## Background

An integrator of robot welding cells supplies plants that build trailer and farm-machine frames. It needs a twin-station workpiece positioner: the robot welds on one station while an operator reloads the other, then the stations change places. Plants exchange fixtures, so every unit must take the same ones. Volume is 150 units a year.

## Goals

- Each station carries 300 kg including the fixture, up to 1000 mm in diameter, with 1600 mm between its mounting faces.
- Each station turns endlessly at up to 180°/s with 350 N m continuous torque, and bears 600 N m of bending at its driven face.
- Stations change places within 4 s when their loads differ by 180 kg. If power fails, one full and one empty station stay put.
- Positions repeat within 0.1 mm, 500 mm from a station's axis.
- The operator loads with the work's axis 850 to 1050 mm above the floor.
- Weld return: 300 A at 60% duty, one station at a time.
- An arc screen at least 1800 mm wide takes 500 N from someone leaning on its top edge.
- The safety circuit learns which station faces the operator, independently of the drives.

## Constraints

- Space: 3300 mm long by 2500 mm across, moving work included, on flat concrete without a pit. Mass: at most 1250 kg without fixtures.
- Driven face: eight M12 threads and four 10 mm dowel holes on a 290 mm circle. Free end: four M10 threads and two 8 mm dowel holes on a 95 mm circle.
- The robot cabinet supplies 400 V servo drives and 24 V.
- Indoors, 5 to 40 °C, with spatter and grinding dust. Electrical equipment to IEC 60204-1.
- The maker is a machine builder with machining, sheet-metal, welding and assembly shops, and suppliers of castings, forgings, mouldings, gears, electronics and surface treatment.

## Design

### Swinging two 1000 mm loads over a flat floor

The work must pass the beam that joins the stations' ends. Its radius, half a 200 mm beam and 20 mm of air put each station 500 + 100 + 20 = 620 mm from the interchange axis. The work then sweeps a radius of 1120 mm, so I set that axis at 1130 mm.

Level arms would load at 1130 mm, above the 1050 mm limit. The arms therefore rest at a slope of asin(180/620) = 16.9°: the operator's station at 950 mm, the robot's at 1310 mm.

| Choice taken | Weighed against | Why that loses |
|---|---|---|
| Horizontal interchange axis | Turntable | Work corners sweep √(1120² + 800²) = 1376 mm, so 2750 mm across |
| Rotor's far end on a post | Rotor overhung from the drive | The work alone puts 600 kg × 9.81 × 1.2 m = 7.1 kN m on the drive's bearing |
| 5:1 gears before a hollow 35:1 reducer | Motor in line with the reducer | Needs 1095 / (35 × 0.8) = 39 N m even before it accelerates, and blocks the cables' way |
| Station driven through an idler | Pinion directly on the wheel | Centres 93 mm apart; motor and brush holder need 60 + 60 mm |

### Torque on the three axes

A 180 kg difference gives 180 × 9.81 × 0.62 = 1095 N m; full against empty gives 1825 N m. Reaching 110°/s at 70°/s² takes about 730 N m more, on an estimated 600 kg m² with motor and gears.

| Axis | Needs, N m | Motor × ratio × 0.8 | Reducer | Brake × ratio |
|---|---|---|---|---|
| Interchange | 1825 | 16 × 175 × 0.8 = 2240 | 2100 | 16 × 175 = 2800 |
| Each station | 350 | 4.5 × 113.1 × 0.8 = 407 | 490 | 5 × 113.1 = 566 |

Twelve M12 screws on a 160 mm circle join reducer and head arm. At 40 kN each and friction 0.1 they grip 3840 N m, and a dowel backs them. That limits the main brake: with gear friction, 32 N m could put 32 × 175 / 0.8 = 7000 N m on the joint in a slammed stop, also far above the reducer's 4400 peak. The same brake with fewer springs gives 16 N m, and puts 3500 on it.

The beam is a closed box with a 10 mm wall. Half the 1095 N m passes through it to the tail arm and lowers that end of the station by about 0.10 mm. With the work centred, the post's bearing carries about 5.9 kN, which puts some 18 MPa into the stub shaft at its flange.

### Turning the work while current leaves it

Current must not cross a ball bearing. Each faceplate sits on a 6 mm laminate disc, with insulated screws and dowels. Ten M10 screws at 22 kN on an 88 mm circle grip 968 N m at friction 0.1. With gear friction, an 8 N m brake could put 8 × 113.1 / 0.8 = 1131 N m on them in a slammed stop. With fewer springs it gives 5 N m and puts 566 / 0.8 = 708 on them: below the reducer's 900 peak, and below the 726 that stay if settling laminate takes a quarter of the grip.

A copper tube leads the current through the hollow reducer. Its smallest section, 34 mm outside and 25 mm inside, is 417 mm²: 0.7 A/mm². Four sprung brushes take 75 A each.

At the free end, the spindle floats 12 mm back and 3 mm forward. That lets a fixture's spigot enter, and a 1600 mm fixture grows 2.9 mm when 150 K warmer. Laminate under the housing blocks the other current path.

### Screens that stand upright in both positions

Two 2060 × 933 mm screens turn with the beam, each the other turned by 180°. Brackets hold each screen's edge next to the beam, and two stays hold its stiles a third of the way out from there. If one stile takes the whole 500 N, its 30 mm deep tube sees 308 N m / 2340 mm³ = 132 MPa, against the 355 at which S355 yields.

Each screen's inner rail stands about 54 mm off the beam, a slit through which arc light would reach the operator. A 1.5 mm sheet strip welded to the rail closes it to 3 mm, with steps for brackets, flanges and arms. What still passes above the beam, from 1223 mm up, runs along the beam's slope: 1000 mm out it has dropped by 1000 × tan 16.9° = 304 mm, to about 920 mm above the floor. Beside each beam flange the weld needs room, which leaves an opening of about 10 × 21 mm. Light can leave it almost level, and 1000 mm out still be up to about 1190 mm above the floor.

### Pieces and processes at 150 a year

| Pieces | Material | Process and what it asks |
|---|---|---|
| Girders, post, column, beams | S355 box section | Sawn, welded; bulkhead and beam flanges are machined after welding |
| Caps, floor plates, gussets | S235 | Laser cut; tie feet bent |
| Hood, board box | S235 sheet | Laser cut, bent; relieved corners |
| Arms, gear housings, faceplates | Ductile iron | Sand cast; draft, and 2 to 6 mm of stock on milled ends and turned faces |
| Main gear case, tailstocks | Cast iron | Sand cast, milled |
| Collector covers | Aluminium A356 | Sand cast |
| Gears | 42CrMo4 | Finish-hobbed after heat treatment, so no quench distorts the teeth |
| Motor housings, caps | Aluminium 6061-T6 | Milled from block; 150 and 300 a year don't call for a die |
| Shafts and pins outside the motors, cable tube, tail flanges | C45 | Turned; fits ground, except on the stub shaft |
| Insulators | Phenolic laminate | Turned or milled |
| Current tubes; brush holders | Copper; brass | Turned; pockets milled |
| Screen frames; sheets and strips | S355; S235 | Sawn tube; laser cut |

Reducers, bearings, seals, stators, rotors, brakes, resolvers, switches and connectors are bought.

### Six cables through a turning axis

The interchange turns half a turn each way, so cables can twist and need no slip rings. Two weld, two power and two resolver cables pass through a 60 mm bore and twist over about 1 m between clamps. Each weld return is 95 mm² and carries 300 × √0.6 = 232 A rms.

A board in the pedestal reads the resolvers and keeps their turn counts on a battery. Two inductive switches see flags on the head arm and tell the safety circuit which station is where.

### Lining up, lifting and servicing

1. Build motors, rotary units and tailstocks on the bench.
2. Mount reducer, gear case and motor on the drive stand; add head arm, beam and tail arm.
3. Bring up tie beam and post, level them, and pick a 1 to 9 mm shim under the far bearing.
4. Fit stations, cables, covers and screens.

With the hood lid off, two M16 eyes in the bulkhead and one on the post lift the machine. Removing a collector cover and the brush holder's lid gives access to the brushes. Pins find each driven axis's zero after service.

### Check against the brief

| Target | Verdict |
|---|---|
| 300 kg, 1000 mm, 1600 mm | Met; the work clears the floor by 10 mm |
| 350 N m, 180°/s, endless | Met: 407 N m; motor at 3394 rpm |
| 600 N m bending | Faceplate screws see 4 × 600 / (10 × 0.088) = 2.7 kN of their 22; reducer bearing to be tested |
| Change in 4 s | Met by calculation: 180/110 + 110/70 = 3.2 s |
| Hold without power | Met: 2800 against 1825 N m |
| Repeat within 0.1 mm | To be tested; gear play gives ±0.034 mm at a station and ±0.026 mm from the interchange, before reducer play |
| Loading height | Met: 950 mm |
| Space | Met: about 2980 × 2240 mm |
| 1250 kg | Met on an estimated 1100 kg |
| 300 A at 60% | To be tested; the bundled cable is estimated at 305 A at 40 °C, but motor and cables make the hood's air warmer than the room's: its temperature and the cable's rating there have to be worked out first, and a cable that falls short replaced |
| Screen | Width met, 2060 mm; 500 N met by calculation; strips close the slit at the beam from 54 to 3 mm, but for about 10 × 21 mm beside each flange; stray light there and past their edges to be tested |
| Station signal, fixture patterns, supply | Met: two switches; eight M12 and four 10 mm holes on 290 mm, four M10 and two 8 mm on 95 mm; 400 V and 24 V |
| IEC 60204-1, dust, spatter, temperature | Missed for the 400 V cables, which need the limit switch named below; the rest to be tested; frame and socket panel have earth points |

These weak spots remain:

- The 10 mm floor clearance needs a flat floor; how far it may rise under the work has still to be settled with the buyer.
- The interchange has no hard stops; the controller limits it. If it loses count, the 400 V cables can tear, so their protection is missed: a geared limit switch, independent of the drives, must cut their power first. How the rotor turns it, where it sits in the hood and how much run-on it must allow for have still to be worked out.
- Emergency stops need a test. The main brake's 2800 / 0.8 = 3500 N m stays below the arm joint's 3840, though by less than a tenth, and the rotor takes longer to stop than with a stronger brake: the test must show that the joint doesn't slip and that the cables bear the run-on past their limit switch.
- The drives' peaks of 20 and 7 A would give 32 and 10.5 N m. In a hard stop, that could put 7000 N m on the arm joint and 10.5 × 113.1 / 0.8 = 1484 on the faceplate screws. The cabinet must therefore limit them to 10 and 3 A: that still gives the 2240 and 407 N m above, and puts at most 3500 and 4.5 × 113.1 / 0.8 = 636 on the joints. The model's notes still allow the stations 5 A, which must come down: it would put 7.5 × 113.1 / 0.8 = 1060 on screws that grip 968.
- Laminate settles under the faceplate screws; the dowels back their grip. The quarter allowed for is an estimate, and leaves only 726 against 708 N m: the real loss, also in a warm joint, must be measured before release.

The model below doesn't have the limit switch yet, and can't be released without it.

design.py (build123d, millimetres) builds the pieces and their assembly, and ends with product, the parts list, where each made piece names the folder of its shop programs. Its other words: bodies: what moves as one, the first standing still; joins: how the copies of a body hold; joints: a tree, each at 0 in the pose drawn; stops: copies that meet at the end of a range; couples: gears, screws, belts and cables; springs: their two ends; cables: drawn only; order: each copy with the way it comes from, and how far; show: about six seconds of the product at work; stands: false if it is held, hung or bolted down; mounted: what a wall, door or bench holds; carries: the load of its use; yearly: how many are made in a year; spec: the ratings, loads, sizes and flows of such a product; drives: what moves each axis; tools: tool points with their payload; tolerances: datums, sizes and fits that matter, by piece. Part 1 of 5:

FILE: design.py
"""Twin-station Ferris-wheel welding positioner: 300 kg a side, 1000 mm workpiece diameter, 1600 mm span."""

import math
from functools import cache
from itertools import product as crossed
from typing import NamedTuple

from build123d import *


PX, NX, PY, NY, PZ, NZ = (1, 0, 0), (-1, 0, 0), (0, 1, 0), (0, -1, 0), (0, 0, 1), (0, 0, -1)
BOTH = (-1, 1)
PITCH = {3: 0.5, 4: 0.7, 5: 0.8, 6: 1, 8: 1.25, 10: 1.5, 12: 1.75, 16: 2}  # ISO 261, coarse
CLEAR = {3: 3.4, 4: 4.5, 5: 5.5, 6: 6.6, 8: 9, 10: 11, 12: 13.5, 16: 17.5}  # ISO 273, medium
SINK = {5: (10, 6), 6: (11, 7), 8: (15, 9)}  # counterbores for cap screws
LEAD_IN = 0.5  # chamfer on bores, pilots and shaft ends
SLIP, BOND = 0.03, 0.05  # on diameter: the play of a pilot or of a dowel's free end, a bond's play
DOWEL_ZONE = 0.03  # diameter of the zone in which a dowel hole's axis lies
SLOT_TRAVEL = 2  # of two dowels far apart, the second only clocks its piece: it stands in a slot, longer by this much, that points at the first
PRESS = {8: 0.03, 12: 0.04, 20: 0.04, 25: 0.05, 35: 0.03, 42: 0.06, 100: 0.08, 150: 0.09}  # a press or shrink fit's interference, by its diameter
GLANDS = {1.5: (2, 1.15), 2: (3, 1.5), 3.5: (5, 2.7)}  # an O-ring's cord: width and depth of its groove
MILLED_SLIP, RING_FIT = 0.15, 0.02  # on diameter: the play of a large milled pilot, and the interference of a bearing's outer ring (N7)
DRAFT, STOCK, CAST_R = 1.5, 3, 3  # castings: draft in degrees, machining allowance, least fillet


class Holes(NamedTuple):
    """Like holes in one face. out points out of the metal; depth is a tapped hole's thread, or the wall if it goes through."""

    spots: list
    out: tuple
    d: float
    depth: float
    kind: str = "plain"  # plain, tapped, fit (H7) or countersunk
    through: bool = True
    sink: tuple = ()
    fine: float = 0

    @property
    def pitch(self):
        return self.fine or PITCH[self.d]

    @property
    def core(self):
        return math.ceil(round(10 * (self.d - self.pitch), 3)) / 10

    def places(self, lift=0):
        return [Plane(Vector(p) + Vector(self.out) * lift, z_dir=self.out).location for p in self.spots]

    def backs(self, lift=0):
        """The places at the holes' other ends."""
        return [place * Rot(180, 0, 0) for place in self.places(-self.depth - lift)]


class Turned(NamedTuple):
    """A round piece along z. Each step is (diameter, z where it ends), or (first diameter, last diameter, z) for a cone."""

    start: float
    outside: list
    inside: list = ()
    edge: float = LEAD_IN

    def line(self, inner=False):
        """(r, z) along the outside or the bore, with its outer corners chamfered."""
        steps, sign, z, points = self.inside if inner else self.outside, -1 if inner else 1, self.start, []
        for k, step in enumerate(steps):
            first, last, end = step[0] / 2, step[-2] / 2, step[-1]
            before = self.edge * 2 if k == 0 else sign * (first - steps[k - 1][-2] / 2)
            after = self.edge * 2 if k == len(steps) - 1 else sign * (last - steps[k + 1][0] / 2)
            a, b = (min(self.edge, rise / 2) if rise > 0.2 and first == last and first else 0 for rise in (before, after))
            points += [(first - sign * a, z), (first, z + a), (last, end - b), (last - sign * b, end)]
            z = end
        return [p for p, q in zip(points, [None] + points) if p != q]


def circle_of(d, count, z, first=0, at=(0, 0)):
    """Evenly spaced spots on a bolt circle."""
    turns = [math.radians(first + 360 * k / count) for k in range(count)]
    return [(at[0] + d / 2 * math.cos(t), at[1] + d / 2 * math.sin(t), z) for t in turns]


def grid(xs, ys, zs):
    return list(crossed(*(v if isinstance(v, (tuple, list)) else (v,) for v in (xs, ys, zs))))


def pair(*values):
    return [side * v for v in values for side in BOTH]


def at_height(spots, z):
    return [(p[0], p[1], z) for p in spots]


def polar(r, degrees):
    return r * math.cos(math.radians(degrees)), r * math.sin(math.radians(degrees))


def pressed(d):
    return d + PRESS[d]


def gland(o_ring, spot, out):
    """The counterbore for an O-ring (bore, cord) that lies round a pilot and is squeezed by the flange."""
    width, depth = GLANDS[o_ring[1]]
    return Holes([spot], out, o_ring[0] + 2 * width, depth, "plain", False)


def below(counterbore, d, wall):
    """The fit that goes on from a counterbore's floor through the wall."""
    return Holes([tuple(Vector(counterbore.spots[0]) - Vector(counterbore.out) * counterbore.depth)], counterbore.out, d, wall - counterbore.depth, "fit")


# ---- Layout. Round the main axis and the stations, z runs along the beam toward the drive.
LENGTH, SPAN = 2977, 1600
LOW_STATION, HIGH_STATION, STATION_RADIUS = 950, 1310, 620
AXIS_HEIGHT = (LOW_STATION + HIGH_STATION) / 2
SLOPE = math.degrees(math.asin((HIGH_STATION - AXIS_HEIGHT) / STATION_RADIUS))
CENTRE_HEIGHT = 250  # from an arm's end to its station axis
ARM_END = STATION_RADIUS - CENTRE_HEIGHT
PAYLOAD = 300

# ---- Stands
HOOD_FRONT, HOOD_BACK, HOOD_BOTTOM, HOOD_TOP = 1195, 1702, 90, 1316
TUBE_WALL, TUBE_CORNER = 8, 16
GIRDER_W, GIRDER_H, GIRDER_L, GIRDER_Y = 180, 200, 1200, 220
GIRDER_CAP_T, GIRDER_CAP_INSET, VENT = 5, 4, 6
DRIVE_X, POST_X = 1295, HOOD_BACK - LENGTH + GIRDER_W / 2
FLOOR_T, FLOOR_W, FLOOR_BACK, FLOOR_OUT, FLOOR_YS = 15, 80, 90, 205, (-340, 500)
ANCHOR_D, ANCHOR_X, JACK_X, PLATE_CORNER = 22, 172, 122, 8  # holes for M20 anchors
GIRDER_TOP = FLOOR_T + GIRDER_H
JACK_TAP = Holes([(JACK_X, 0, FLOOR_T)], PZ, 16, FLOOR_T, "tapped")  # levelling screw, which the anchor beside it locks
TIE_W, TIE_H, TIE_Y, TIE_Z = 150, 100, 690, 105  # tie beam behind the screen
TIE_PLATE, TIE_PAD_T, TIE_FLANGE_T = (250, 140), 20, 15
TIE_L = DRIVE_X - POST_X - GIRDER_W - 2 * (TIE_PAD_T + TIE_FLANGE_T)
TIE_TAPS = Holes(grid(pair(102), pair(45), TIE_PAD_T), PZ, 12, TIE_PAD_T, "tapped")
TIE_HOLES = Holes(at_height(TIE_TAPS.spots, TIE_FLANGE_T), PZ, CLEAR[12], TIE_FLANGE_T)
TIE_FOOT, TIE_FOOT_T, TIE_FOOT_R, TIE_FOOT_X = [(0, 125), (0, 0), (105, 0)], 10, 15, 400
TIE_ANCHOR = Holes([(75, TIE_FOOT_T, 0)], PY, ANCHOR_D, TIE_FOOT_T)
TIE_JACK_TAP = Holes([(42, TIE_FOOT_T, 0)], PY, 10, TIE_FOOT_T, "tapped")  # levelling screw
TIE_EYE_TAPS = Holes(grid(0, TIE_H / 2, pair(TIE_L / 2 - 115)), PY, 12, TUBE_WALL, "tapped")  # for lifting eyes
CAP_T, CAP_LAND, UPRIGHT_DEPTH = 20, 10, 150
PILLOW_H, PILLOW_BOLTS, PILLOW_FOOT, PILLOW_SOLE, PILLOW_X = 69.8, 184, 25, (241, 70), -1150  # UCP212
PILLOW_SHIM_T = 5  # picked at assembly from 1 to 9, to the height at which the stub shaft runs free
POST_W, POST_L = 300, AXIS_HEIGHT - PILLOW_H - PILLOW_SHIM_T - CAP_T - GIRDER_TOP
PILLOW_TAPS = Holes(grid(PILLOW_X - POST_X, pair(PILLOW_BOLTS / 2), CAP_T), PZ, 16, CAP_T, "tapped")
PILLOW_SHIM_HOLES = Holes(grid(0, pair(PILLOW_BOLTS / 2), 0), NZ, CLEAR[16], PILLOW_SHIM_T)
EYE_TAP = Holes([(-48, 0, CAP_T)], PZ, 16, CAP_T, "tapped")
COLUMN_W, COLUMN_L, COLUMN_CAP_DEPTH = 350, 610, 180  # under the hood
COLUMN_TOP = GIRDER_TOP + COLUMN_L + CAP_T
BULKHEAD_X, BULKHEAD_T, BULKHEAD_ABOVE, BULKHEAD_SEAT = 1215, 30, 175, 1
GUSSET_T, GUSSET = 10, [(0, 0), (130, 0), (130, 265), (20, 440), (0, 440)]
RAIL_FROM, RAIL_L, RAIL_W, RAIL_T, RAIL_ZS = 1255, 430, 40, 6, (300, 790, 1085)
RAIL_TAPS = Holes(grid((145, 405), 0, RAIL_T), PZ, 6, RAIL_T, "tapped")
CLIP_D, CLIP_BAND, CLIP_T, CLIP_LINER, CLIP_SCREW = 50, 15, 1, 1.8, 35  # rubber-lined P-clip
CLIP_R = CLIP_D / 2 + CLIP_LINER + CLIP_T
SHELF_W, SHELF_T = 50, 6  # one shelf carries the harness's guide, the other its clamp
GUIDE_X, DROP_X, CLAMP_Z = 1550, 1660, RAIL_ZS[1]
SHELF_TAP = Holes([(0, CLIP_SCREW, SHELF_T)], PZ, 6, SHELF_T, "tapped")

# ---- Hood. A side panel has its origin at its rear lower corner, and z points inward.
HOOD_T, HOOD_R, HOOD_LIP, CLINCH_HOLE = 2, 2, 30, 8.7
HOOD_HALF = COLUMN_W / 2 + RAIL_T + HOOD_T
PANEL_W, PANEL_H = HOOD_BACK - HOOD_T - HOOD_FRONT, HOOD_TOP - HOOD_T - HOOD_BOTTOM
PANEL_NOTCH, PANEL_RELIEF, LIP_SCREW = (205, 138), 5, 19  # the notch straddles the girder
PANEL_HOLE_D = 7.5  # wide, for rails that are welded on
PANEL_HOLES = Holes([(RAIL_FROM + p[0] - HOOD_FRONT - PANEL_W, z - HOOD_BOTTOM, 0) for p in RAIL_TAPS.spots for z in RAIL_ZS], NZ, PANEL_HOLE_D, HOOD_T)
BACK_NUTS = Holes(grid(-HOOD_T, (60, 430, 800, 1170), LIP_SCREW), NX, CLINCH_HOLE, HOOD_T)
LID_NUTS = Holes(grid((-40, -260, -480), PANEL_H - HOOD_T, LIP_SCREW), NY, CLINCH_HOLE, HOOD_T)
BACK_HOLES = Holes(grid(pair(HOOD_HALF - LIP_SCREW), [p[1] for p in BACK_NUTS.spots], HOOD_T), PZ, CLEAR[6], HOOD_T)
LID_HOLES = Holes(grid([p[0] for p in LID_NUTS.spots], pair(HOOD_HALF - LIP_SCREW), HOOD_T), PZ, CLEAR[6], HOOD_T)
SOCKETS = {"Power": (50, -120, (600,)), "Signal": (25, -220, (600,)), "Weld": (40, -120, (380, 290))}  # thread and places on the robot's side
SOCKET_SPOTS = [(d, x, y) for d, x, ys in SOCKETS.values() for y in ys]
SOCKET_TAIL, SOCKET_NOSE, SOCKET_NUT_T, SOCKET_PLAY = 22, 24, 6, 0.4
STUD_HOLE = Holes([(-200, 440, 0)], NZ, 6, HOOD_T)  # earth stud of the panel that carries the sockets

# ---- Measurement board and its box on the column's back
BOARD, BOARD_T, BOARD_HOLES, BOARD_Z, STANDOFF = (120, 90), 1.6, grid(pair(55), pair(40), 0), 560, 10
BOARD_HOLE_D, CELL_AT, CELL_PITCH = 3.2, (27, -30), 16.95  # the holder of a CR123A cell has two fixing holes
BOX_W, BOX_H, BOX_DEPTH, BOX_FOOT, BOX_T, BOX_R, BOX_NOTCH = 160, 130, 45, 24, 1.5, 1.5, (50, 30)
BOX_HAT = [(-BOX_W / 2 - BOX_FOOT, BOX_DEPTH - BOX_T), (-BOX_W / 2, BOX_DEPTH - BOX_T), (-BOX_W / 2, 0)]
BOX_HAT += [(-x, y) for x, y in BOX_HAT[::-1]]
BOX_CHANNEL = [(-BOX_H / 2, BOX_DEPTH), (-BOX_H / 2, 0), (BOX_H / 2, 0), (BOX_H / 2, BOX_DEPTH)]
BOX_RELIEF, GROMMET_LIP = BOX_T + BOX_R + 1, 3
HEADER_YS, HEADER_Z, PLUG_HEIGHT = (-18, -6, 6, 18), 28, 10  # the board's four cable headers
BOX_HOLES = Holes(grid(pair(BOX_W / 2 + 14), pair(40), BOX_DEPTH - BOX_T), NZ, CLEAR[5], BOX_T)
BOX_TAPS = Holes([(UPRIGHT_DEPTH / 2, x, BOARD_Z - GIRDER_TOP + y) for x, y, _ in BOX_HOLES.spots], PX, 5, TUBE_WALL, "tapped")
STANDOFF_TAPS = Holes([(UPRIGHT_DEPTH / 2, x, BOARD_Z - GIRDER_TOP + y) for x, y, _ in BOARD_HOLES], PX, 3, TUBE_WALL, "tapped")
EARTH_TAPS = Holes(grid(UPRIGHT_DEPTH / 2, 130, (460, 400)), PX, 6, TUBE_WALL, "tapped")  # incoming earth, and the strap to the panel

# ---- Gears: module, teeth, face width
# They are finish-hobbed in heat-treated steel and not quenched again, as their flanks can't be ground
# At 300 HB the flanks bear 750 MPa; the motors' rated torque puts 410 on the main pair and 360 on a station's.
PRESSURE_ANGLE, THINNING = 20, 0.04  # in modules, off each gear's teeth: the backlash takes up the play of pilots and dowels, and a warm gear's growth
MAIN_PINION, MAIN_WHEEL = (2.5, 20, 36), (2.5, 100, 32)
STATION_PINION, IDLER, STATION_WHEEL = (2, 21, 24), (2, 36, 22), (2, 72, 20)


def tip_d(gear):
    return gear[0] * (gear[1] + 2)


def centres(a, b):
    return a[0] * (a[1] + b[1]) / 2


class Reducer(NamedTuple):
    """A hollow cycloidal reducer with its own output bearing and seals; z = 0 is its output face."""

    ratio: int
    case_d: float
    flange_d: float
    front: float
    flange_t: float
    back: float
    output_d: float
    output_bore: float
    pilot: tuple  # diameter, and length of a spigot or (negative) depth of a recess
    input_d: float
    bore: float
    wheel_pilot: float
    case_holes: Holes
    output_taps: Holes
    input_taps: Holes
    output_dowels: Holes
    tube_seat: tuple = ()  # tapped holes and O-ring's counterbore for the flange of a centre tube

    @property
    def end(self):
        return self.input_taps.spots[0][2]


MAIN_BORE, MAIN_SPIGOT = 72, (120, 5)
CABLE_TUBE_TAPS, CABLE_TUBE_O_RING = Holes(circle_of(86, 4, -MAIN_SPIGOT[1], 45), NZ, 4, 10, "tapped", False), (MAIN_BORE, 2)
DOWEL_D, HEAD_DOWEL_D, DOWEL_PLAY = 8, 10, 0.1  # the dowels are pressed into faceplate and head arm, and enter a reducer's output with play
MAIN_REDUCER = Reducer(
    35, 270, 340, 15, 26, 115, 200, MAIN_BORE, MAIN_SPIGOT, 130, 76, 84,
    Holes(circle_of(310, 16, 15, 11.25), NZ, CLEAR[12], 26),
    Holes(circle_of(160, 12, 0, 15), NZ, 12, 26, "tapped", False),
    Holes(circle_of(108, 8, 119), PZ, 8, 16, "tapped", False),
    Holes([(80, 0, 0)], NZ, HEAD_DOWEL_D + DOWEL_PLAY, 16, "fit", False),
    (CABLE_TUBE_TAPS, gland(CABLE_TUBE_O_RING, (0, 0, -MAIN_SPIGOT[1]), NZ)),
)
STATION_REDUCER = Reducer(
    33, 160, 160, 21, 26, 98, 120, 46, (60, -4), 80, 46, 52,
    Holes(circle_of(142, 12, 21, 15), NZ, 8, 16, "tapped", False),
    Holes(circle_of(88, 10, 0), NZ, 10, 18, "tapped", False),
    Holes(circle_of(67, 6, 102), PZ, 5, 12, "tapped", False),
    Holes(circle_of(102, 5, 0, 18)[:4], NZ, DOWEL_D + DOWEL_PLAY, 14, "fit", False),  # four of five places, so that the faceplate goes on one way only
)
WHEEL_PILOT_L, UNIT_GAP, RACE = 4, 0.05, (6, 30, 45)  # RACE: height, start and end of the output bearing in the case


class Motor(NamedTuple):
    """A brushless servo motor with brake and resolver; z = 0 is its flange, and the shaft points to -z."""

    side: float
    flange_t: float
    bolt: int
    bolt_circle: float
    groove_r: float  # the corners are grooved for the flange screws
    pilot: float
    stator: tuple  # outside, bore, stack, end winding
    rotor_bore: float
    front: tuple  # bearing: number, bore, outside, width
    rear: tuple
    preload: tuple  # wave spring behind the rear bearing: outside, bore, sheet, fitted height, force
    seal: tuple
    nose: tuple  # shaft end: diameter, z of its shoulder, screw
    pinion: tuple
    key: tuple  # DIN 6885: width, length, depth in the shaft, depth in the hub
    brake: tuple  # outside, length, bolt circle, screw, bore, hub diameter, hub length, disc
    clip: tuple  # DIN 471 behind the brake's hub: thickness, groove diameter, groove width
    tie: tuple  # screws through cap and shield: size, x, y

    @property
    def seat(self):
        """Bore of the housing, which is shrunk onto the stator."""
        return self.stator[0] - PRESS[self.stator[0]]

    @property
    def spigots(self):
        """Diameters of the flange's pilot and of the shield's two."""
        return self.pilot - MILLED_SLIP, self.seat - MILLED_SLIP, self.room - MILLED_SLIP

    @property
    def room(self):
        """Bore of the cap."""
        return self.brake[0] + 4

    @property
    def o_ring(self):
        return self.pilot, 2

    def lead_spot(self, r):
        """A place so far from the axis, in line with the power socket."""
        return math.sqrt(r**2 - POWER_Y**2), POWER_Y

    @property
    def floor(self):
        return BEARING_Z + self.front[3]

    @property
    def stack_z(self):
        return self.floor + WINDING_ROOM + self.stator[3]

    @property
    def shield_z(self):
        return self.stack_z + self.stator[2] + self.stator[3] + WINDING_ROOM + SHIELD_PILOT

    @property
    def shield_t(self):
        return self.rear[3] + BEARING_Z - SHIELD_PILOT - CAP_PILOT

    @property
    def cap_z(self):
        return self.shield_z + self.shield_t

    @property
    def brake_z(self):
        return self.cap_z + CAP_PILOT

    @property
    def resolver_z(self):
        return round(self.brake_z + self.brake[1] + 4)

    @property
    def cap_l(self):
        return self.resolver_z + RESOLVER[2] + CAP_END - self.cap_z


MOTOR_PILOT_L, BEARING_Z, WINDING_ROOM, SHIELD_PILOT, CAP_PILOT, CAP_END, STACK_RIM = 5, 5, 3, 6, 3, 9, 3
RESOLVER, RESOLVER_BOSS, RESOLVER_SHAFT, AIR_GAP = (37, 21, 16), 48, 10, 0.6  # size 15
STATOR_SLOTS, ROTOR_POLES, MOTOR_CORNER, LEAD_HOLE, LEAD_CHANNEL = 12, 10, 6, 14, 9
POWER_Y, SIGNAL_Y, SOCKET_Z = 14, -18, 6  # the motor's two sockets
STATOR_KEYWAY, SHIELD_DOWEL = (6.2, 2), (5, 24)  # a set screw in the keyway holds the hot stator; the dowels centre the resolver
STATION_MOTOR = Motor(  # the brake's 5 N m hold 1.6 times the 350 N m of a station, and 2 times with the gears' friction; more would overload the faceplate's screws
    120, 14, 8, 140, 8, 80, (100, 63, 35, 8), 30, (6204, 20, 47, 14), (6203, 17, 40, 12), (39.6, 33.2, 0.5, 1.9, 70), (20, 35, 7),
    (16, -20, 6), STATION_PINION, (5, 16, 3, 2.3), (103, 42.8, 90, 5, 14, 30, 20, 7), (1, 13.4, 1.1), (5, 52, 30),
)
MAIN_MOTOR = Motor(  # the brake's 16 N m hold 1.5 times the 1825 N m of one full station against an empty one; more would overload the head arm's joint
    170, 18, 10, 200, 11, 110, (150, 97, 60, 14), 42, (6205, 25, 52, 15), (6205, 25, 52, 15), (51.6, 43.5, 0.6, 2.4, 100), (25, 40, 7),
    (22, -25, 8), MAIN_PINION, (6, 20, 3.5, 2.8), (148, 54.9, 132, 6, 20, 42, 25, 10), (1.2, 19, 1.3), (6, 74, 48),
)
BRAKE_KEY_L = {5: 14, 6: 18}
END_WASHER = {6: (6.4, 22, 4), 8: (8.4, 28, 5)}


def motor_bolts(m, z, at=(0, 0)):
    return circle_of(m.bolt_circle, 4, z, 45, at)


def motor_ties(m, z):
    return circle_of(2 * math.hypot(*m.tie[1:]), 4, z, math.degrees(math.atan2(m.tie[2], m.tie[1])))


def motor_dowels(m, z):
    return [(side * m.tie[1], -side * m.tie[2], z) for side in BOTH]


def motor_holes(m):
    """The holes of a motor's housing, shield, cap and shaft, each in its own piece's coordinates."""
    inside, tie, dowel, dowel_depth = m.resolver_z - m.cap_z, m.tie[0], SHIELD_DOWEL[0], (SHIELD_DOWEL[1] - m.shield_t) / 2 + 1
    return {
        "stator": Holes([(0, 0, m.shield_z)], PZ, m.seat, m.shield_z - m.stack_z, "fit", False),
        "stator screw": Holes([(-m.side / 2, 0, m.stack_z + m.stator[2] / 2)], NX, 6, (m.side - m.stator[0]) / 2 + 1, "tapped"),
        "windings": Holes([(0, 0, m.stack_z)], PZ, m.stator[0] - 2 * STACK_RIM + 2, m.stack_z - m.floor, "plain", False),
        "front bearing": Holes([(0, 0, m.floor)], PZ, m.front[2] - RING_FIT, m.front[3], "fit", False),
        "seal": Holes([(0, 0, -MOTOR_PILOT_L)], NZ, m.seal[1], m.seal[2], "fit", False),
        "shaft": Holes([(0, 0, BEARING_Z)], PZ, m.seal[1] - 4, BEARING_Z + MOTOR_PILOT_L),
        "flange": Holes(motor_bolts(m, 0), NZ, CLEAR[m.bolt], m.flange_t),
        "tie taps": Holes(motor_ties(m, m.shield_z), PZ, tie, 4 * tie, "tapped", False),
        "housing dowels": Holes(motor_dowels(m, m.shield_z), PZ, dowel + SLIP, dowel_depth, "fit", False),
        "rear bearing": Holes([(0, 0, -SHIELD_PILOT)], NZ, m.rear[2] + RING_FIT / 2, m.rear[3] + m.preload[3], "fit", False),  # it slides as the shaft warms
        "shield eye": Holes([(0, 0, m.shield_t + CAP_PILOT)], PZ, m.rear[2] - 8, BEARING_Z - m.preload[3]),
        "shield ties": Holes(motor_ties(m, m.shield_t), PZ, CLEAR[tie], m.shield_t),
        "shield dowels": Holes(motor_dowels(m, 0), NZ, dowel, m.shield_t, "fit"),
        "leads": Holes([(*m.lead_spot(m.stator[0] / 2), -SHIELD_PILOT)], NZ, LEAD_HOLE, m.shield_t + CAP_PILOT + SHIELD_PILOT),
        "brake taps": Holes(circle_of(m.brake[2], 3, m.shield_t + CAP_PILOT, 90), PZ, m.brake[3], m.shield_t + CAP_PILOT + SHIELD_PILOT, "tapped"),
        "cap room": Holes([(0, 0, 0)], NZ, m.room, inside, "fit", False),
        "lead channel": Holes([(*m.lead_spot(m.room / 2), 0)], NZ, LEAD_CHANNEL, inside, "plain", False),
        "resolver": Holes([(0, 0, inside)], NZ, RESOLVER[0] + SLIP, RESOLVER[2], "fit", False),
        "resolver room": Holes([(0, 0, inside + RESOLVER[2])], NZ, RESOLVER[0] - 6, 3, "plain", False),
        "cap ties": Holes(motor_ties(m, m.cap_l), PZ, CLEAR[tie], m.cap_l, sink=SINK[tie]),
        "cap dowels": Holes(motor_dowels(m, 0), NZ, dowel + SLIP, dowel_depth, "fit", False),
        "sockets": Holes(grid(m.side / 2, (SIGNAL_Y, POWER_Y), inside + SOCKET_Z), PX, 16, m.side / 2 - math.sqrt(m.room**2 / 4 - (8 - SIGNAL_Y) ** 2), "tapped", fine=1.5),
        "shaft end": Holes([(0, 0, m.nose[1] - m.pinion[2] + 1)], NZ, m.nose[2], 3 * m.nose[2], "tapped", False),
    }


def motor_shaft(m):
    rotor, bearing = m.stack_z - 2, m.shield_z - SHIELD_PILOT
    return Turned(m.nose[1] - m.pinion[2] + 1, [
        (m.nose[0] - 0.02, m.nose[1]),  # pinion
        (m.front[1], m.floor),  # seal and front bearing
        (m.front[1] + 6, rotor - 4),
        (m.rotor_bore + 6, rotor),  # collar
        (m.rotor_bore - BOND, rotor + m.stator[2] + 4),  # rotor
        (m.rear[1] + 5, bearing),
        (m.rear[1], m.brake_z),  # rear bearing
        (m.brake[4] - 0.02, m.brake_z + m.brake[6] + 5),  # brake hub
        (RESOLVER_SHAFT + 2, m.resolver_z),
        (RESOLVER_SHAFT - SLIP, m.resolver_z + RESOLVER[2]),  # resolver
    ])


def motor_keyways(m):
    """Shaft diameter, z of the middle and length of the pinion's key and the brake's."""
    return [(m.nose[0], m.nose[1] - m.pinion[2] / 2, m.key[1]), (m.brake[4], m.brake_z + m.brake[6] / 2, BRAKE_KEY_L[m.key[0]])]


def pinion_blank(m):
    return Turned(0, [(tip_d(m.pinion), m.pinion[2])], [(m.nose[0], m.pinion[2])])


def wheel_blank(gear, reducer):
    return Turned(0, [(tip_d(gear), gear[2])], [(reducer.wheel_pilot, gear[2])])


def wheel_holes(gear, reducer):
    taps = reducer.input_taps
    return Holes(at_height(taps.spots, gear[2]), PZ, CLEAR[taps.d], gear[2], sink=SINK[taps.d])


# ---- Main drive inside the hood
MAIN_MOTOR_AT = (0, -centres(MAIN_PINION, MAIN_WHEEL))
CASE_R, CASE_LOBE, CASE_CORNER, CASE_WALL, CASE_FLANGE, CASE_FLANGE_T, CASE_DEPTH, CASE_FLOOR = 151, 98, 32, 11, 21, 12, 110, 22
CASE_HALF = COLUMN_W / 2 - GUSSET_T - 4  # the flange is cut back between the gussets
LAND_Z, LAND_HALF, LAND_BELOW, LAND_R = BULKHEAD_T - BULKHEAD_SEAT, CASE_HALF + 2, 274, 40  # the bulkhead's back is faced for the gear case
CASE_BOLT_OUT, CASE_CORD, CASE_CORD_IN = 12, 3.5, 3  # the screws lie outside the wall, the sealing cord under it
CASE_SPOTS = [polar(CASE_R + CASE_BOLT_OUT, a) for a in (22.5, 67.5, 112.5, 157.5, 202.5, 337.5)] + grid(pair(CASE_LOBE + CASE_BOLT_OUT), (-140, -215), 0)
CASE_HOLES = Holes(at_height(CASE_SPOTS, 0), NZ, CLEAR[8], CASE_FLANGE_T)
CASE_DOWEL_SPOTS = [polar(CASE_R + CASE_BOLT_OUT - 1, 135), (0, MAIN_MOTOR_AT[1] - CASE_LOBE - CASE_BOLT_OUT + 1)]
CASE_DOWELS = Holes(at_height(CASE_DOWEL_SPOTS, 0), NZ, 8, CASE_FLANGE_T, "fit")
CASE_MOTOR_GLAND = gland(MAIN_MOTOR.o_ring, (*MAIN_MOTOR_AT, CASE_DEPTH), PZ)
CASE_MOTOR_SEAT = below(CASE_MOTOR_GLAND, MAIN_MOTOR.pilot, CASE_FLOOR)
CASE_MOTOR_TAPS = Holes(motor_bolts(MAIN_MOTOR, CASE_DEPTH, MAIN_MOTOR_AT), PZ, MAIN_MOTOR.bolt, 15, "tapped", False)
MAIN_SEAL = (70, 90, 10)
CASE_SEAL_SEAT = Holes([(0, 0, CASE_DEPTH)], PZ, MAIN_SEAL[1], MAIN_SEAL[2], "fit", False)
CASE_EYE = Holes([(0, 0, CASE_DEPTH - MAIN_SEAL[2])], PZ, MAIN_SEAL[0] + 6, CASE_FLOOR - MAIN_SEAL[2])
CASE_PLUGS = Holes([(0, 90, CASE_DEPTH), (-100, -45, CASE_DEPTH)], PZ, 12, CASE_FLOOR, "tapped", fine=1.5)  # grease in at the lower one, air out at the upper
BULKHEAD_FACING = Holes([(0, 0, 0)], NZ, MAIN_REDUCER.flange_d + 4, BULKHEAD_SEAT, "plain", False)
REDUCER_O_RING = (MAIN_REDUCER.case_d, 3.5)
BULKHEAD_GLAND = gland(REDUCER_O_RING, (0, 0, BULKHEAD_SEAT), NZ)
BULKHEAD_BORE = below(BULKHEAD_GLAND, MAIN_REDUCER.case_d + MILLED_SLIP, LAND_Z - BULKHEAD_SEAT)
BULKHEAD_TAPS = Holes(at_height(MAIN_REDUCER.case_holes.spots, BULKHEAD_SEAT), NZ, 12, 18, "tapped", False)
BULKHEAD_EYE_TAPS = Holes(grid(pair(150), BULKHEAD_ABOVE, BULKHEAD_T / 2), PY, 16, 30, "tapped", False)  # with the lid off, two eyes here and the post's lift it level
BULKHEAD_CASE_TAPS = Holes(at_height(CASE_SPOTS, LAND_Z), PZ, 8, LAND_Z, "tapped")
BULKHEAD_DOWELS = Holes(at_height(CASE_DOWEL_SPOTS, LAND_Z), PZ, 8, 14, "fit", False)
SWITCHES = [(187, 218), (216, 226)]  # radius and angle of the two station switches
INDEX, INDEX_D = (190, 35), 10  # a pin through the bulkhead into the head arm finds the main axis's zero
BULKHEAD_INDEX = Holes([(*polar(*INDEX), 0)], NZ, INDEX_D, LAND_Z, "fit")
SWITCH_D, SWITCH_L, SWITCH_GAP = 18, 70, 2.5  # flush switches, as they stand beside the reducer's flange and each other, set to half their range
SWITCH_TAPS = Holes([(*polar(*s), 0) for s in SWITCHES], NZ, SWITCH_D, LAND_Z, "tapped", fine=1)
CABLE_TUBE = Turned(-5, [(98, 0), (MAIN_BORE - SLIP, 35), (MAIN_SEAL[0], 195)], [(60, 195)], 1)  # it slides in and is screwed on, which spares the reducer's bearing
CABLE_TUBE_HOLES = Holes(at_height(CABLE_TUBE_TAPS.spots, CABLE_TUBE.start), NZ, CLEAR[CABLE_TUBE_TAPS.d], -CABLE_TUBE.start)

# ---- Beam and arms
BEAM, BEAM_WALL, BEAM_CORNER, BEAM_END = 200, 10, 20, 835
BEAM_FLANGE, BEAM_FLANGE_T, BEAM_WINDOW, BEAM_BOLT_X = (296, 236), 20, 150, 125
BEAM_L = 2 * (BEAM_END - BEAM_FLANGE_T)
BEAM_SPOTS, BEAM_DOWEL_SPOTS = grid(pair(BEAM_BOLT_X), pair(32, 92), 0), grid(pair(BEAM_BOLT_X), 0, 0)
BEAM_HOLES = Holes(at_height(BEAM_SPOTS, BEAM_FLANGE_T), PZ, CLEAR[12], BEAM_FLANGE_T)
BEAM_DOWELS = Holes(BEAM_DOWEL_SPOTS, NZ, 10, BEAM_FLANGE_T, "fit")
ARM_WINDOW, ARM_WINDOW_R, ARM_END_WALL, ARM_PAD = 184, 30, 22, 10  # core window behind the beam's flange
DRAINS = grid(pair(76), pair(76), 0)  # drains, which also hold the casting on the machine's table
DRAIN_D = 8
STAY_X, STAY_Z, STAY_L, STAY_D, STAY_GAP = 305, 991, 330, 25, 36
EYE_D, EYE_W, EYE_L, PIN_HOLE = 20, 12, 55, 10.2  # DIN 444 M10
LUG_LEG, LUG_T, LUG_W, LUG_PIN, LUG_SCREW, LUG_PITCH = 50, 8, 46, 32, 32, 24  # angle 50 x 50 x 8
LUG_HOLES = [Holes([(LUG_T, LUG_PIN, 0)], PX, PIN_HOLE, LUG_T), Holes(grid(LUG_SCREW, LUG_T, pair(LUG_PITCH / 2)), PY, CLEAR[8], LUG_T)]
LUG_SCREW_XS, LUG_SCREW_Z = [STAY_X + x for x in pair(LUG_PITCH / 2)], STAY_Z - EYE_W / 2 - LUG_SCREW
TAB_T, TAB_FOOT, TAB_PIN, TAB_R = 6, 60, 28, 14  # welded onto a stile
TAB_HOLE = Holes([(TAB_PIN, 0, TAB_T)], PZ, PIN_HOLE, TAB_T)
STAY = Turned(STAY_GAP, [(STAY_D, STAY_L - STAY_GAP)], edge=2)
STAY_TAPS = [Holes([(0, 0, z)], out, 10, 24, "tapped", False) for z, out in ((STAY_GAP, NZ), (STAY_L - STAY_GAP, PZ))]

# Head arm: z = 0 is its face on the beam.
HEAD_L, HEAD_HALF, HEAD_TOP_WALL, HEAD_BOSS, HEAD_EDGE, HEAD_CORNER = 340, 135, 12, 5, 12, 20
HEAD_PLAN = [(ARM_END + 6, ARM_PAD), (ARM_END + 6, 157), (203, HEAD_L - HEAD_BOSS)]
HEAD_ROOM = [(ARM_END - ARM_END_WALL, 26), (ARM_END - ARM_END_WALL, 160), (196, HEAD_L - 22)]
HEAD_HATCH = [(205, 75), (205, 215), (125, 285)]
HATCH_LAP, HATCH_T = 22, 3
HATCH_SPOTS = [(side * x, z) for x, z in ((70, 64), (214, 66), (216, 218), (128, 296)) for side in BOTH]
HEAD_HATCH_TAPS = [Holes([(side * x, side * HEAD_HALF, z) for x, z in HATCH_SPOTS], (0, side, 0), 6, HEAD_TOP_WALL, "tapped") for side in BOTH]
HEAD_LUG_TAPS = [Holes([(side * x, side * HEAD_HALF, LUG_SCREW_Z - BEAM_END) for x in LUG_SCREW_XS], (0, side, 0), 8, HEAD_TOP_WALL, "tapped") for side in BOTH]
HEAD_BEAM_TAPS = Holes(BEAM_SPOTS, NZ, 12, HEAD_ROOM[0][1], "tapped")
HEAD_BEAM_DOWELS = Holes(BEAM_DOWEL_SPOTS, NZ, 10, 16, "fit", False)
HEAD_BACK_WALL = HEAD_L - HEAD_ROOM[2][1]
HEAD_PILOT = Holes([(0, 0, HEAD_L)], PZ, MAIN_REDUCER.pilot[0] + MILLED_SLIP, HEAD_BACK_WALL, "fit")
HEAD_OUTPUT_HOLES = Holes(at_height(MAIN_REDUCER.output_taps.spots, HEAD_L), PZ, CLEAR[12], HEAD_BACK_WALL)
HEAD_OUTPUT_DOWEL = Holes(at_height(MAIN_REDUCER.output_dowels.spots, HEAD_L), PZ, HEAD_DOWEL_D, HEAD_BACK_WALL, "fit")
HEAD_DRAINS = Holes(at_height(DRAINS, HEAD_L), PZ, DRAIN_D, HEAD_BACK_WALL)
FLAG_D, FLAG_H, FLAG_SEAT = 20, 18, HEAD_L - 10
FLAG_SPOTS = [polar(r, a - SLOPE + turn) for (r, a), turn in zip(SWITCHES, (0, 180))]
HEAD_INDEX = Holes([(*polar(INDEX[0], INDEX[1] - SLOPE), FLAG_SEAT)], PZ, INDEX_D, FLAG_SEAT - HEAD_ROOM[2][1], "fit")
HEAD_FLAG_SEATS = Holes(at_height(FLAG_SPOTS + HEAD_INDEX.spots, HEAD_L - HEAD_BOSS), PZ, FLAG_D + 1, HEAD_L - HEAD_BOSS - FLAG_SEAT, "plain", False)
HEAD_FLAG_TAPS = Holes(at_height(FLAG_SPOTS, FLAG_SEAT), PZ, 6, HEAD_INDEX.depth + 2, "tapped")
FLAG = Turned(0, [(FLAG_D, FLAG_H)], [(CLEAR[6], FLAG_H - SINK[6][1]), (SINK[6][0], FLAG_H)])
PORT, PORT_LAP, PORT_SUNK, PORT_WALL = (140, 110, 20), 18, 4, 15  # hand hole in the slanted wall beside station 2, with a sunk cover
SLANT = Vector(HEAD_PLAN[2]) - Vector(HEAD_PLAN[1])
PORT_SEAT = Plane(Plane.XZ.from_local_coords(Vector(HEAD_PLAN[1]) + SLANT / 2), x_dir=PY, z_dir=(SLANT.Y, 0, -SLANT.X)).offset(-PORT_SUNK)
PORT_HOLES = Holes(grid(pair(PORT[0] / 2 + 5), pair(PORT[1] / 2 + 5), HATCH_T), PZ, CLEAR[6], HATCH_T)
HEAD_PORT_TAPS = Holes([tuple(PORT_SEAT.from_local_coords((x, y))) for x, y, _ in PORT_HOLES.spots], tuple(PORT_SEAT.z_dir), 6, PORT_WALL, "tapped")
ANCHORAGE_Z, ANCHORAGE_X, ANCHORAGE_Y = 110, 15, -105  # the harness's clamp in the arm, and the screws of its bracket
ANCHORAGE_T, ANCHORAGE_W, ANCHORAGE_PITCH, ANCHORAGE_EDGE = 6, 60, 2 * (CLIP_SCREW - ANCHORAGE_X), 10
ANCHORAGE_UP, ANCHORAGE_OUT = ANCHORAGE_Z - HEAD_ROOM[0][1], -ANCHORAGE_Y - CLIP_R
ANCHORAGE = [(0, ANCHORAGE_UP + ANCHORAGE_EDGE), (0, 0), (ANCHORAGE_OUT + ANCHORAGE_EDGE, 0)]
ANCHORAGE_TAPS = Holes(grid(ANCHORAGE_OUT, 0, pair(ANCHORAGE_PITCH / 2)), NY, 6, ANCHORAGE_T, "tapped")
ANCHORAGE_CLIP_TAP = Holes([(0, ANCHORAGE_UP, -ANCHORAGE_PITCH / 2)], NX, 6, ANCHORAGE_T, "tapped")
HEAD_ANCHORAGE_HOLES = Holes(grid([ANCHORAGE_X + x for x in pair(ANCHORAGE_PITCH / 2)], ANCHORAGE_Y, 0), NZ, CLEAR[6], HEAD_ROOM[0][1], sink=SINK[6])

# Tail arm: z = 0 is the ridge of its parting.
TAIL_Z, TAIL_HALF, TAIL_TIP_HALF, TAIL_DRAFT, TAIL_EDGE = -930, 85, 72, 3, 10
TAIL_KNEE, TAIL_HIGH, TAIL_TIP_HIGH, TAIL_WALL = 250, 132, 102, 14
TAIL_PAD_Z, TAIL_BOSS_Z, TAIL_ROOM_BACK, TAIL_ROOM_FRONT = -BEAM_END - TAIL_Z, -90, -66, 70
TAIL_END_WINDOW, TAIL_LUG_PAD = (90, 64, 14), (54, 62)
TAIL_BEAM_TAPS = Holes(at_height(BEAM_SPOTS, TAIL_PAD_Z), PZ, 12, TAIL_PAD_Z - TAIL_ROOM_FRONT, "tapped")
TAIL_BEAM_DOWELS = Holes(at_height(BEAM_DOWEL_SPOTS, TAIL_PAD_Z), PZ, 10, 16, "fit", False)
TAIL_BACK_WALL = TAIL_ROOM_BACK - TAIL_BOSS_Z
TAIL_DRAINS = Holes(at_height(DRAINS, TAIL_BOSS_Z), NZ, DRAIN_D, TAIL_BACK_WALL)
TAIL_LUG_TAPS = [Holes([(side * x, side * HEAD_HALF, -LUG_SCREW_Z - TAIL_Z) for x in LUG_SCREW_XS], (0, side, 0), 8, 15, "tapped", False) for side in BOTH]
PLUG_D, PLUG_HEAD = 25, 42
TAIL_PLUG_HOLES = [Holes(grid(pair(190), side * TAIL_HIGH, 0), (0, side, 0), PLUG_D, TAIL_WALL + 1) for side in BOTH]
STUB_PILOT, STUB_FLANGE, STUB_FLANGE_T, STUB_D = 70, 136, 18, 60
STUB = Turned(-8, [(STUB_PILOT - SLIP, 0), (STUB_FLANGE, STUB_FLANGE_T), (STUB_D + 12, 75), (STUB_D - 0.02, 165)], edge=1)
STUB_HOLES = Holes(circle_of(108, 6, STUB_FLANGE_T), PZ, CLEAR[12], STUB_FLANGE_T)
TAIL_STUB_SEAT = Holes([(0, 0, TAIL_BOSS_Z)], NZ, STUB_PILOT, TAIL_BACK_WALL, "fit")
TAIL_STUB_TAPS = Holes(at_height(STUB_HOLES.spots, TAIL_BOSS_Z), NZ, 12, TAIL_BACK_WALL, "tapped")

# ---- Rotary unit: the origin lies on the station axis, and -x points to the main axis.
FACE_D, FACE_T, HUB_L, HUB_D, FACE_RECESS, FACE_BORE, FACE_CIRCLE = 350, 16, 50, 120, (112, 24), 42, 290
RIBS, RIB_T, RIB_REACH, RIB_TOP = 12, 10, 135, 46
INSULATOR_T, SLEEVE_D, SLEEVE_BORE, CUP_T, RING_T = 6, 14, 10.5, 3, 5
OUTPUT_Z = SPAN / 2 + HUB_L + INSULATOR_T
FACE_PILOT, FACE_PILOT_L = STATION_REDUCER.pilot[0], -STATION_REDUCER.pilot[1]
FACE_RIM = [(FACE_D, FACE_T - 1), (FACE_D, FACE_D - 2 * (1 + STOCK), FACE_T + STOCK), (FACE_D - 2 * (1 + STOCK), HUB_L)]  # the rear chamfer runs out over the cast back
FACEPLATE = Turned(0, FACE_RIM, [FACE_RECESS, (FACE_BORE, HUB_L - FACE_PILOT_L), (FACE_PILOT, HUB_L)], 1)
FIXTURE_TAPS = Holes([p for k, p in enumerate(circle_of(FACE_CIRCLE, 12, 0)) if k % 3], NZ, 12, FACE_T, "tapped")
FIXTURE_DOWELS = Holes(circle_of(FACE_CIRCLE, 4, 0), NZ, 10, FACE_T, "fit")
FACE_HOLES = Holes(at_height(STATION_REDUCER.output_taps.spots, FACE_RECESS[1]), NZ, SLEEVE_D + 0.25, HUB_L - FACE_RECESS[1])
SLEEVE = Turned(0, [(SLEEVE_D, FACE_HOLES.depth + CUP_T - 0.2)], [(SLEEVE_BORE, FACE_HOLES.depth + CUP_T - 0.2)], 0.3)
# The ten M10 screws are drawn to 22 kN each, which the clamp ring spreads over the cup's floor; the cup's wall stands over the ring's edge.
CLAMP_RING, CUP_H = (106, 58), CUP_T + RING_T + 1
CUP = Turned(0, [(FACE_RECESS[0] - 0.2, CUP_H)], [(50, CUP_T), (CLAMP_RING[0] + 0.6, CUP_H)], 0.3)
CUP_HOLES = Holes(at_height(FACE_HOLES.spots, CUP_T), PZ, FACE_HOLES.d, CUP_T)
# The screws' grip holds the brake's torque, also once the laminate has settled. Dowels, pressed into insulating bushes, clock the faceplate and back that grip
DOWEL_L, BUSH_D, BUSH_L, DOWEL_IN_BUSH = 32, 12, 16, 13
BUSH = Turned(-BUSH_L, [(pressed(BUSH_D), 0)], [(DOWEL_D - PRESS[DOWEL_D], 0)])
FACE_BUSH_HOLES = Holes(at_height(STATION_REDUCER.output_dowels.spots, HUB_L), PZ, BUSH_D, BUSH_L + 0.5, "fit", False)
FACE_MARK = Holes([(-FACE_D / 2, 0, FACE_T / 2)], NX, 4, 1.5, "plain", False)  # marks the dowel hole through which a pin finds the station's zero
STATION_SEAL, TUBE_O_RING, DISC_O_RING, PLATE_O_RING, RIM_CORD = (40, 62, 7), (40, 2), (65, 2), (154, 1.5), 2
INSULATOR = Turned(0.2 - FACE_PILOT_L, [(FACE_PILOT - 0.06, 0), (HUB_D, INSULATOR_T), (FACE_PILOT - 0.06, INSULATOR_T + FACE_PILOT_L - 0.2)], [(43.2, -1.2), (TUBE_O_RING[0] + 0.2, INSULATOR_T + FACE_PILOT_L - 0.2)], 0.3)
INSULATOR_HOLES = Holes(at_height(FACE_HOLES.spots, INSULATOR_T), PZ, CLEAR[10], INSULATOR_T)
INSULATOR_DOWELS = Holes(at_height(FACE_BUSH_HOLES.spots, INSULATOR_T), PZ, DOWEL_D + 0.1, INSULATOR_T)
TRACK, TRACK_Z, SLIP_RING_D = (35, STATION_SEAL[0], 17), 161, 34  # the seal runs on a hardened and ground inner ring, IR 35 x 40 x 17
CURRENT_TUBE = Turned(-3, [
    (48, 0),
    (pressed(FACE_BORE), FACE_HOLES.depth - FACE_PILOT_L - 1),  # knurled seat
    (TRACK[1], TRACK_Z),
    (pressed(TRACK[0]), TRACK_Z + TRACK[2]),
    (SLIP_RING_D, 221),  # brushes
], [(25, 221)], 1)
UNIT_HALF, UNIT_CORNER, UNIT_EDGE, PLATE_Z, PLATE_T, PLATE_RECESS = 115, 20, 5, 860, 20, 3
UNIT_Z, UNIT_DEPTH, UNIT_FLOOR, UNIT_PAD, UNIT_RIM, UNIT_FOOT = PLATE_Z + PLATE_T, 118, 102, 120, 21, 28
TRAIN_ANGLE = 192.5  # from the wheel through the idler to the motor
IDLER_AT = polar(centres(STATION_WHEEL, IDLER), TRAIN_ANGLE)
STATION_MOTOR_AT = polar(centres(STATION_WHEEL, IDLER) + centres(IDLER, STATION_PINION), TRAIN_ANGLE)
BATH_END, DUCT_END, RIM_CORD_OUT = UNIT_HALF - UNIT_RIM - 4, UNIT_HALF - UNIT_RIM, 4  # the sealing cord runs round the grease bath
BATH = [(UNIT_FOOT - CENTRE_HEIGHT, -BATH_END, 26), (BATH_END, -BATH_END, 45), (BATH_END, 85, 45), (-36, 85, 30), (-95, 26, 12), (UNIT_FOOT - CENTRE_HEIGHT, 26, 26)]  # x, y, radius
DUCT = [(UNIT_FOOT - CENTRE_HEIGHT, 35, 10), (-97, 35, 10), (-38, DUCT_END, 7), (UNIT_FOOT - CENTRE_HEIGHT, DUCT_END, 10)]  # dry way for the cables
UNIT_NOTCH, NOTCH_R = (-45, 65, 93, 80), 10  # the recess with the grease plugs: from x, to x, y and z of its floors
UNIT_SPOTS = grid((-225, -140, -65, 70), pair(UNIT_HALF - 11), 0) + grid(UNIT_HALF - 11, pair(40), 0)
UNIT_DOWEL_SPOTS = [(UNIT_HALF - 11, 0, 0), (14 - CENTRE_HEIGHT, -30, 0)]
UNIT_TAPS = Holes(UNIT_SPOTS, NZ, 8, 18, "tapped", False)
UNIT_DOWELS = Holes(UNIT_DOWEL_SPOTS, NZ, 8, 14, "fit", False)
UNIT_MOTOR_GLAND = gland(STATION_MOTOR.o_ring, (*STATION_MOTOR_AT, UNIT_PAD), PZ)
UNIT_MOTOR_SEAT = below(UNIT_MOTOR_GLAND, STATION_MOTOR.pilot, UNIT_PAD - UNIT_FLOOR)
UNIT_MOTOR_TAPS = Holes(motor_bolts(STATION_MOTOR, UNIT_PAD, STATION_MOTOR_AT), PZ, STATION_MOTOR.bolt, 13, "tapped", False)
UNIT_SEAL_SEAT = Holes([(0, 0, UNIT_DEPTH)], PZ, STATION_SEAL[1], STATION_SEAL[2], "fit", False)
UNIT_EYE = Holes([(0, 0, UNIT_DEPTH - STATION_SEAL[2])], PZ, STATION_REDUCER.bore, UNIT_DEPTH - STATION_SEAL[2] - UNIT_FLOOR)
IDLER_BEARING, IDLER_Z, PIN_D, PIN_HEAD, PIN_CLIP = (6002, 15, 32, 9), 77, 20, (24, 4), (1, 14.3, 1.1)
UNIT_PIN_SINK = Holes([(*IDLER_AT, UNIT_PAD)], PZ, PIN_HEAD[0] + 0.5, UNIT_PAD - UNIT_DEPTH + PIN_HEAD[1], "plain", False)
UNIT_PIN_SEAT = Holes([(*IDLER_AT, UNIT_DEPTH - PIN_HEAD[1])], PZ, PIN_D, UNIT_DEPTH - PIN_HEAD[1] - UNIT_FLOOR, "fit")
IDLER_SEAT = IDLER_BEARING[2] - RING_FIT
IDLER_BLANK = Turned(0, [(tip_d(IDLER), IDLER[2])], [(IDLER_SEAT, IDLER_BEARING[3]), (IDLER_BEARING[2] - 4, IDLER[2] - IDLER_BEARING[3]), (IDLER_SEAT, IDLER[2])])
IDLER_JOURNAL = IDLER_BEARING[1] - 0.01  # g6: the inner rings stand still, and slide on by hand
IDLER_PIN = Turned(-4, [(IDLER_JOURNAL, IDLER[2]), (pressed(PIN_D), UNIT_DEPTH - PIN_HEAD[1] - IDLER_Z), (PIN_HEAD[0], UNIT_DEPTH - IDLER_Z)])
IDLER_SPACER = Turned(IDLER_BEARING[3], [(IDLER_BEARING[1] + 4, IDLER[2] - IDLER_BEARING[3])], [(IDLER_BEARING[1] + 0.2, IDLER[2] - IDLER_BEARING[3])], 0.3)
UNIT_CABLE_WAY = Holes([(-79, 70, UNIT_DEPTH)], PZ, 35, 60, "plain", False)
UNIT_EYE_TAPS = Holes(grid(UNIT_HALF, pair(70), 60), PX, 10, 17, "tapped", False)  # for lifting eyes
UNIT_PLUGS = Holes(grid((-20, 40), UNIT_NOTCH[2], 92), PY, 12, 16, "tapped", False, fine=1.5)  # grease in at one, air out at the other
BASE_SPOTS = circle_of(136, 4, 0, 45)
UNIT_BASE_TAPS = Holes(at_height(BASE_SPOTS, UNIT_DEPTH), PZ, 6, UNIT_DEPTH - UNIT_FLOOR, "tapped")  # they reach the grease: their screws are set with thread sealant
FOOT_SPOTS, FOOT_DOWEL_SPOTS, FOOT_CABLE_SPOT = list(crossed(pair(82), (28, 88))), [(-100, 58), (10, 58)], (60, 58)  # y and z
UNIT_FOOT_TAPS = Holes([(-CENTRE_HEIGHT, *p) for p in FOOT_SPOTS], NX, 12, 21, "tapped", False)
UNIT_FOOT_DOWELS = Holes([(-CENTRE_HEIGHT, *p) for p in FOOT_DOWEL_SPOTS], NX, 10, 16, "fit", False)
UNIT_FOOT_WAY = Holes([(-CENTRE_HEIGHT, *FOOT_CABLE_SPOT)], NX, 40, UNIT_FOOT + 3)
HARNESS = {  # diameter, and place in the main axis, in the housing's foot and in its back
    "weld": (18, (10, 0), (-6.5, -6), (5, -5.5)),
    "power": (10, (9, 15.5), (5, 6), (-5.5, 4.5)),
    "resolver": (7, (-2, 13.5), (8.5, -7), (6, 7.5)),
}
HEAD_END_WAY = 50  # cored window for the cables


def arm_end(spots, side, shift):
    return [(side * ARM_END, side * y, z + shift) for y, z in spots]


HEAD_END_HOLES = [Holes(arm_end(FOOT_SPOTS, side, UNIT_Z - BEAM_END), (side, 0, 0), CLEAR[12], ARM_END_WALL) for side in BOTH]

HEAD_END_DOWELS = [Holes(arm_end(FOOT_DOWEL_SPOTS, side, UNIT_Z - BEAM_END), (side, 0, 0), UNIT_FOOT_DOWELS.d + SLIP, ARM_END_WALL, "fit") for side in BOTH]
PLATE_HOLES = Holes(UNIT_SPOTS, NZ, CLEAR[8], PLATE_T)
PLATE_DOWELS = Holes(at_height(UNIT_DOWEL_SPOTS, PLATE_T), PZ, UNIT_DOWELS.d, PLATE_T, "fit")
PLATE_SEAT = Holes([(0, 0, PLATE_T)], PZ, STATION_REDUCER.case_d + MILLED_SLIP, PLATE_RECESS, "fit", False)
PLATE_EYE = Holes([(0, 0, PLATE_T - PLATE_RECESS)], PZ, STATION_REDUCER.output_d + 3, PLATE_T - PLATE_RECESS)
PLATE_CASE_HOLES = Holes(at_height(STATION_REDUCER.case_holes.spots, PLATE_T - PLATE_RECESS), PZ, CLEAR[8], PLATE_T - PLATE_RECESS)
PLATE_INDEX = Holes([(-FACE_CIRCLE / 2, 0, 0)], NZ, FIXTURE_DOWELS.d, 12, "fit", False)  # for the pin that finds the zero

# ---- Current collector and its cover: z = 0 is the gear housing's back.
COVER_IN, COVER_OUT, COVER_HALF, COVER_H, COVER_FACET, COVER_KNEE, COVER_CROWN = -97, 90, 89, 168, 20, 77, 15
COVER_WALL, COVER_RIM, COVER_SLOT, COVER_R = 6, 4, 58, 7
BASE_T, BASE_PLAY, BASE_NOTCH = 20, 0.15, (-60, 51)
COVER_HOLES = [Holes(grid((-35, 45), side * COVER_HALF, BASE_T / 2), (0, side, 0), CLEAR[4], COVER_RIM, "countersunk", sink=(9.6,)) for side in BOTH]
BASE_SIDE_TAPS = [Holes(grid((-35, 45), side * (COVER_HALF - COVER_RIM - BASE_PLAY), BASE_T / 2), (0, side, 0), 4, 14, "tapped", False) for side in BOTH]
BASE_HOLES = Holes(at_height(BASE_SPOTS, BASE_T), PZ, CLEAR[6], BASE_T, sink=(13, 11))
BASE_EYE = Holes([(0, 0, BASE_T)], PZ, SLIP_RING_D + 3, BASE_T)
BASE_ROOM = Holes([(0, 0, 0)], NZ, STATION_REDUCER.bore, 7, "plain", False)  # the step over the seal's track keeps the brushes' dust off it
HOLDER_D, HOLDER_T, BRUSHES, BRUSH, BRUSH_BACK, POCKET_END, POCKET_R, HOLDER_LID_T = 120, 25, 4, 20, 37, 54, 4, 3
HOLDER = Turned(0, [(HOLDER_D, HOLDER_T)], [(SLIP_RING_D + 6, HOLDER_T)])
BRUSH_TURN, BRAID_X, BRAID_SLOT = 45, 32, 7  # a braid leaves each brush through a slot in the lid
HOLDER_HOLES = Holes(circle_of(104, 4, HOLDER_T), PZ, CLEAR[6], HOLDER_T)
HOLDER_TAP = Holes([(0, 34, HOLDER_T)], PZ, 10, 18, "tapped", False)
BRAID_TURN = BRUSH_TURN + 25
BRAID_TAPS = Holes(circle_of(94, BRUSHES, HOLDER_T, BRAID_TURN), PZ, 6, 14, "tapped", False)
BASE_HOLDER_TAPS = Holes(at_height(HOLDER_HOLES.spots, BASE_T), PZ, 6, 14, "tapped", False)
SPRING_D, SPRING_WIRE, SPRING_COILS, SPRING_FREE, SPRING_FITTED = 14, 1, 5, 38, POCKET_END - BRUSH_BACK  # 17 N on a new brush, 9 N after 10 of wear
LINK_L, LINK_W, LINK_T, LINK_TURN = 56, 22, 6, 157.5  # a copper bar from the holder to the weld cable's lug over the cable way
LINK_HOLES = Holes(grid((0, LINK_L), 0, LINK_T), PZ, CLEAR[10], LINK_T)
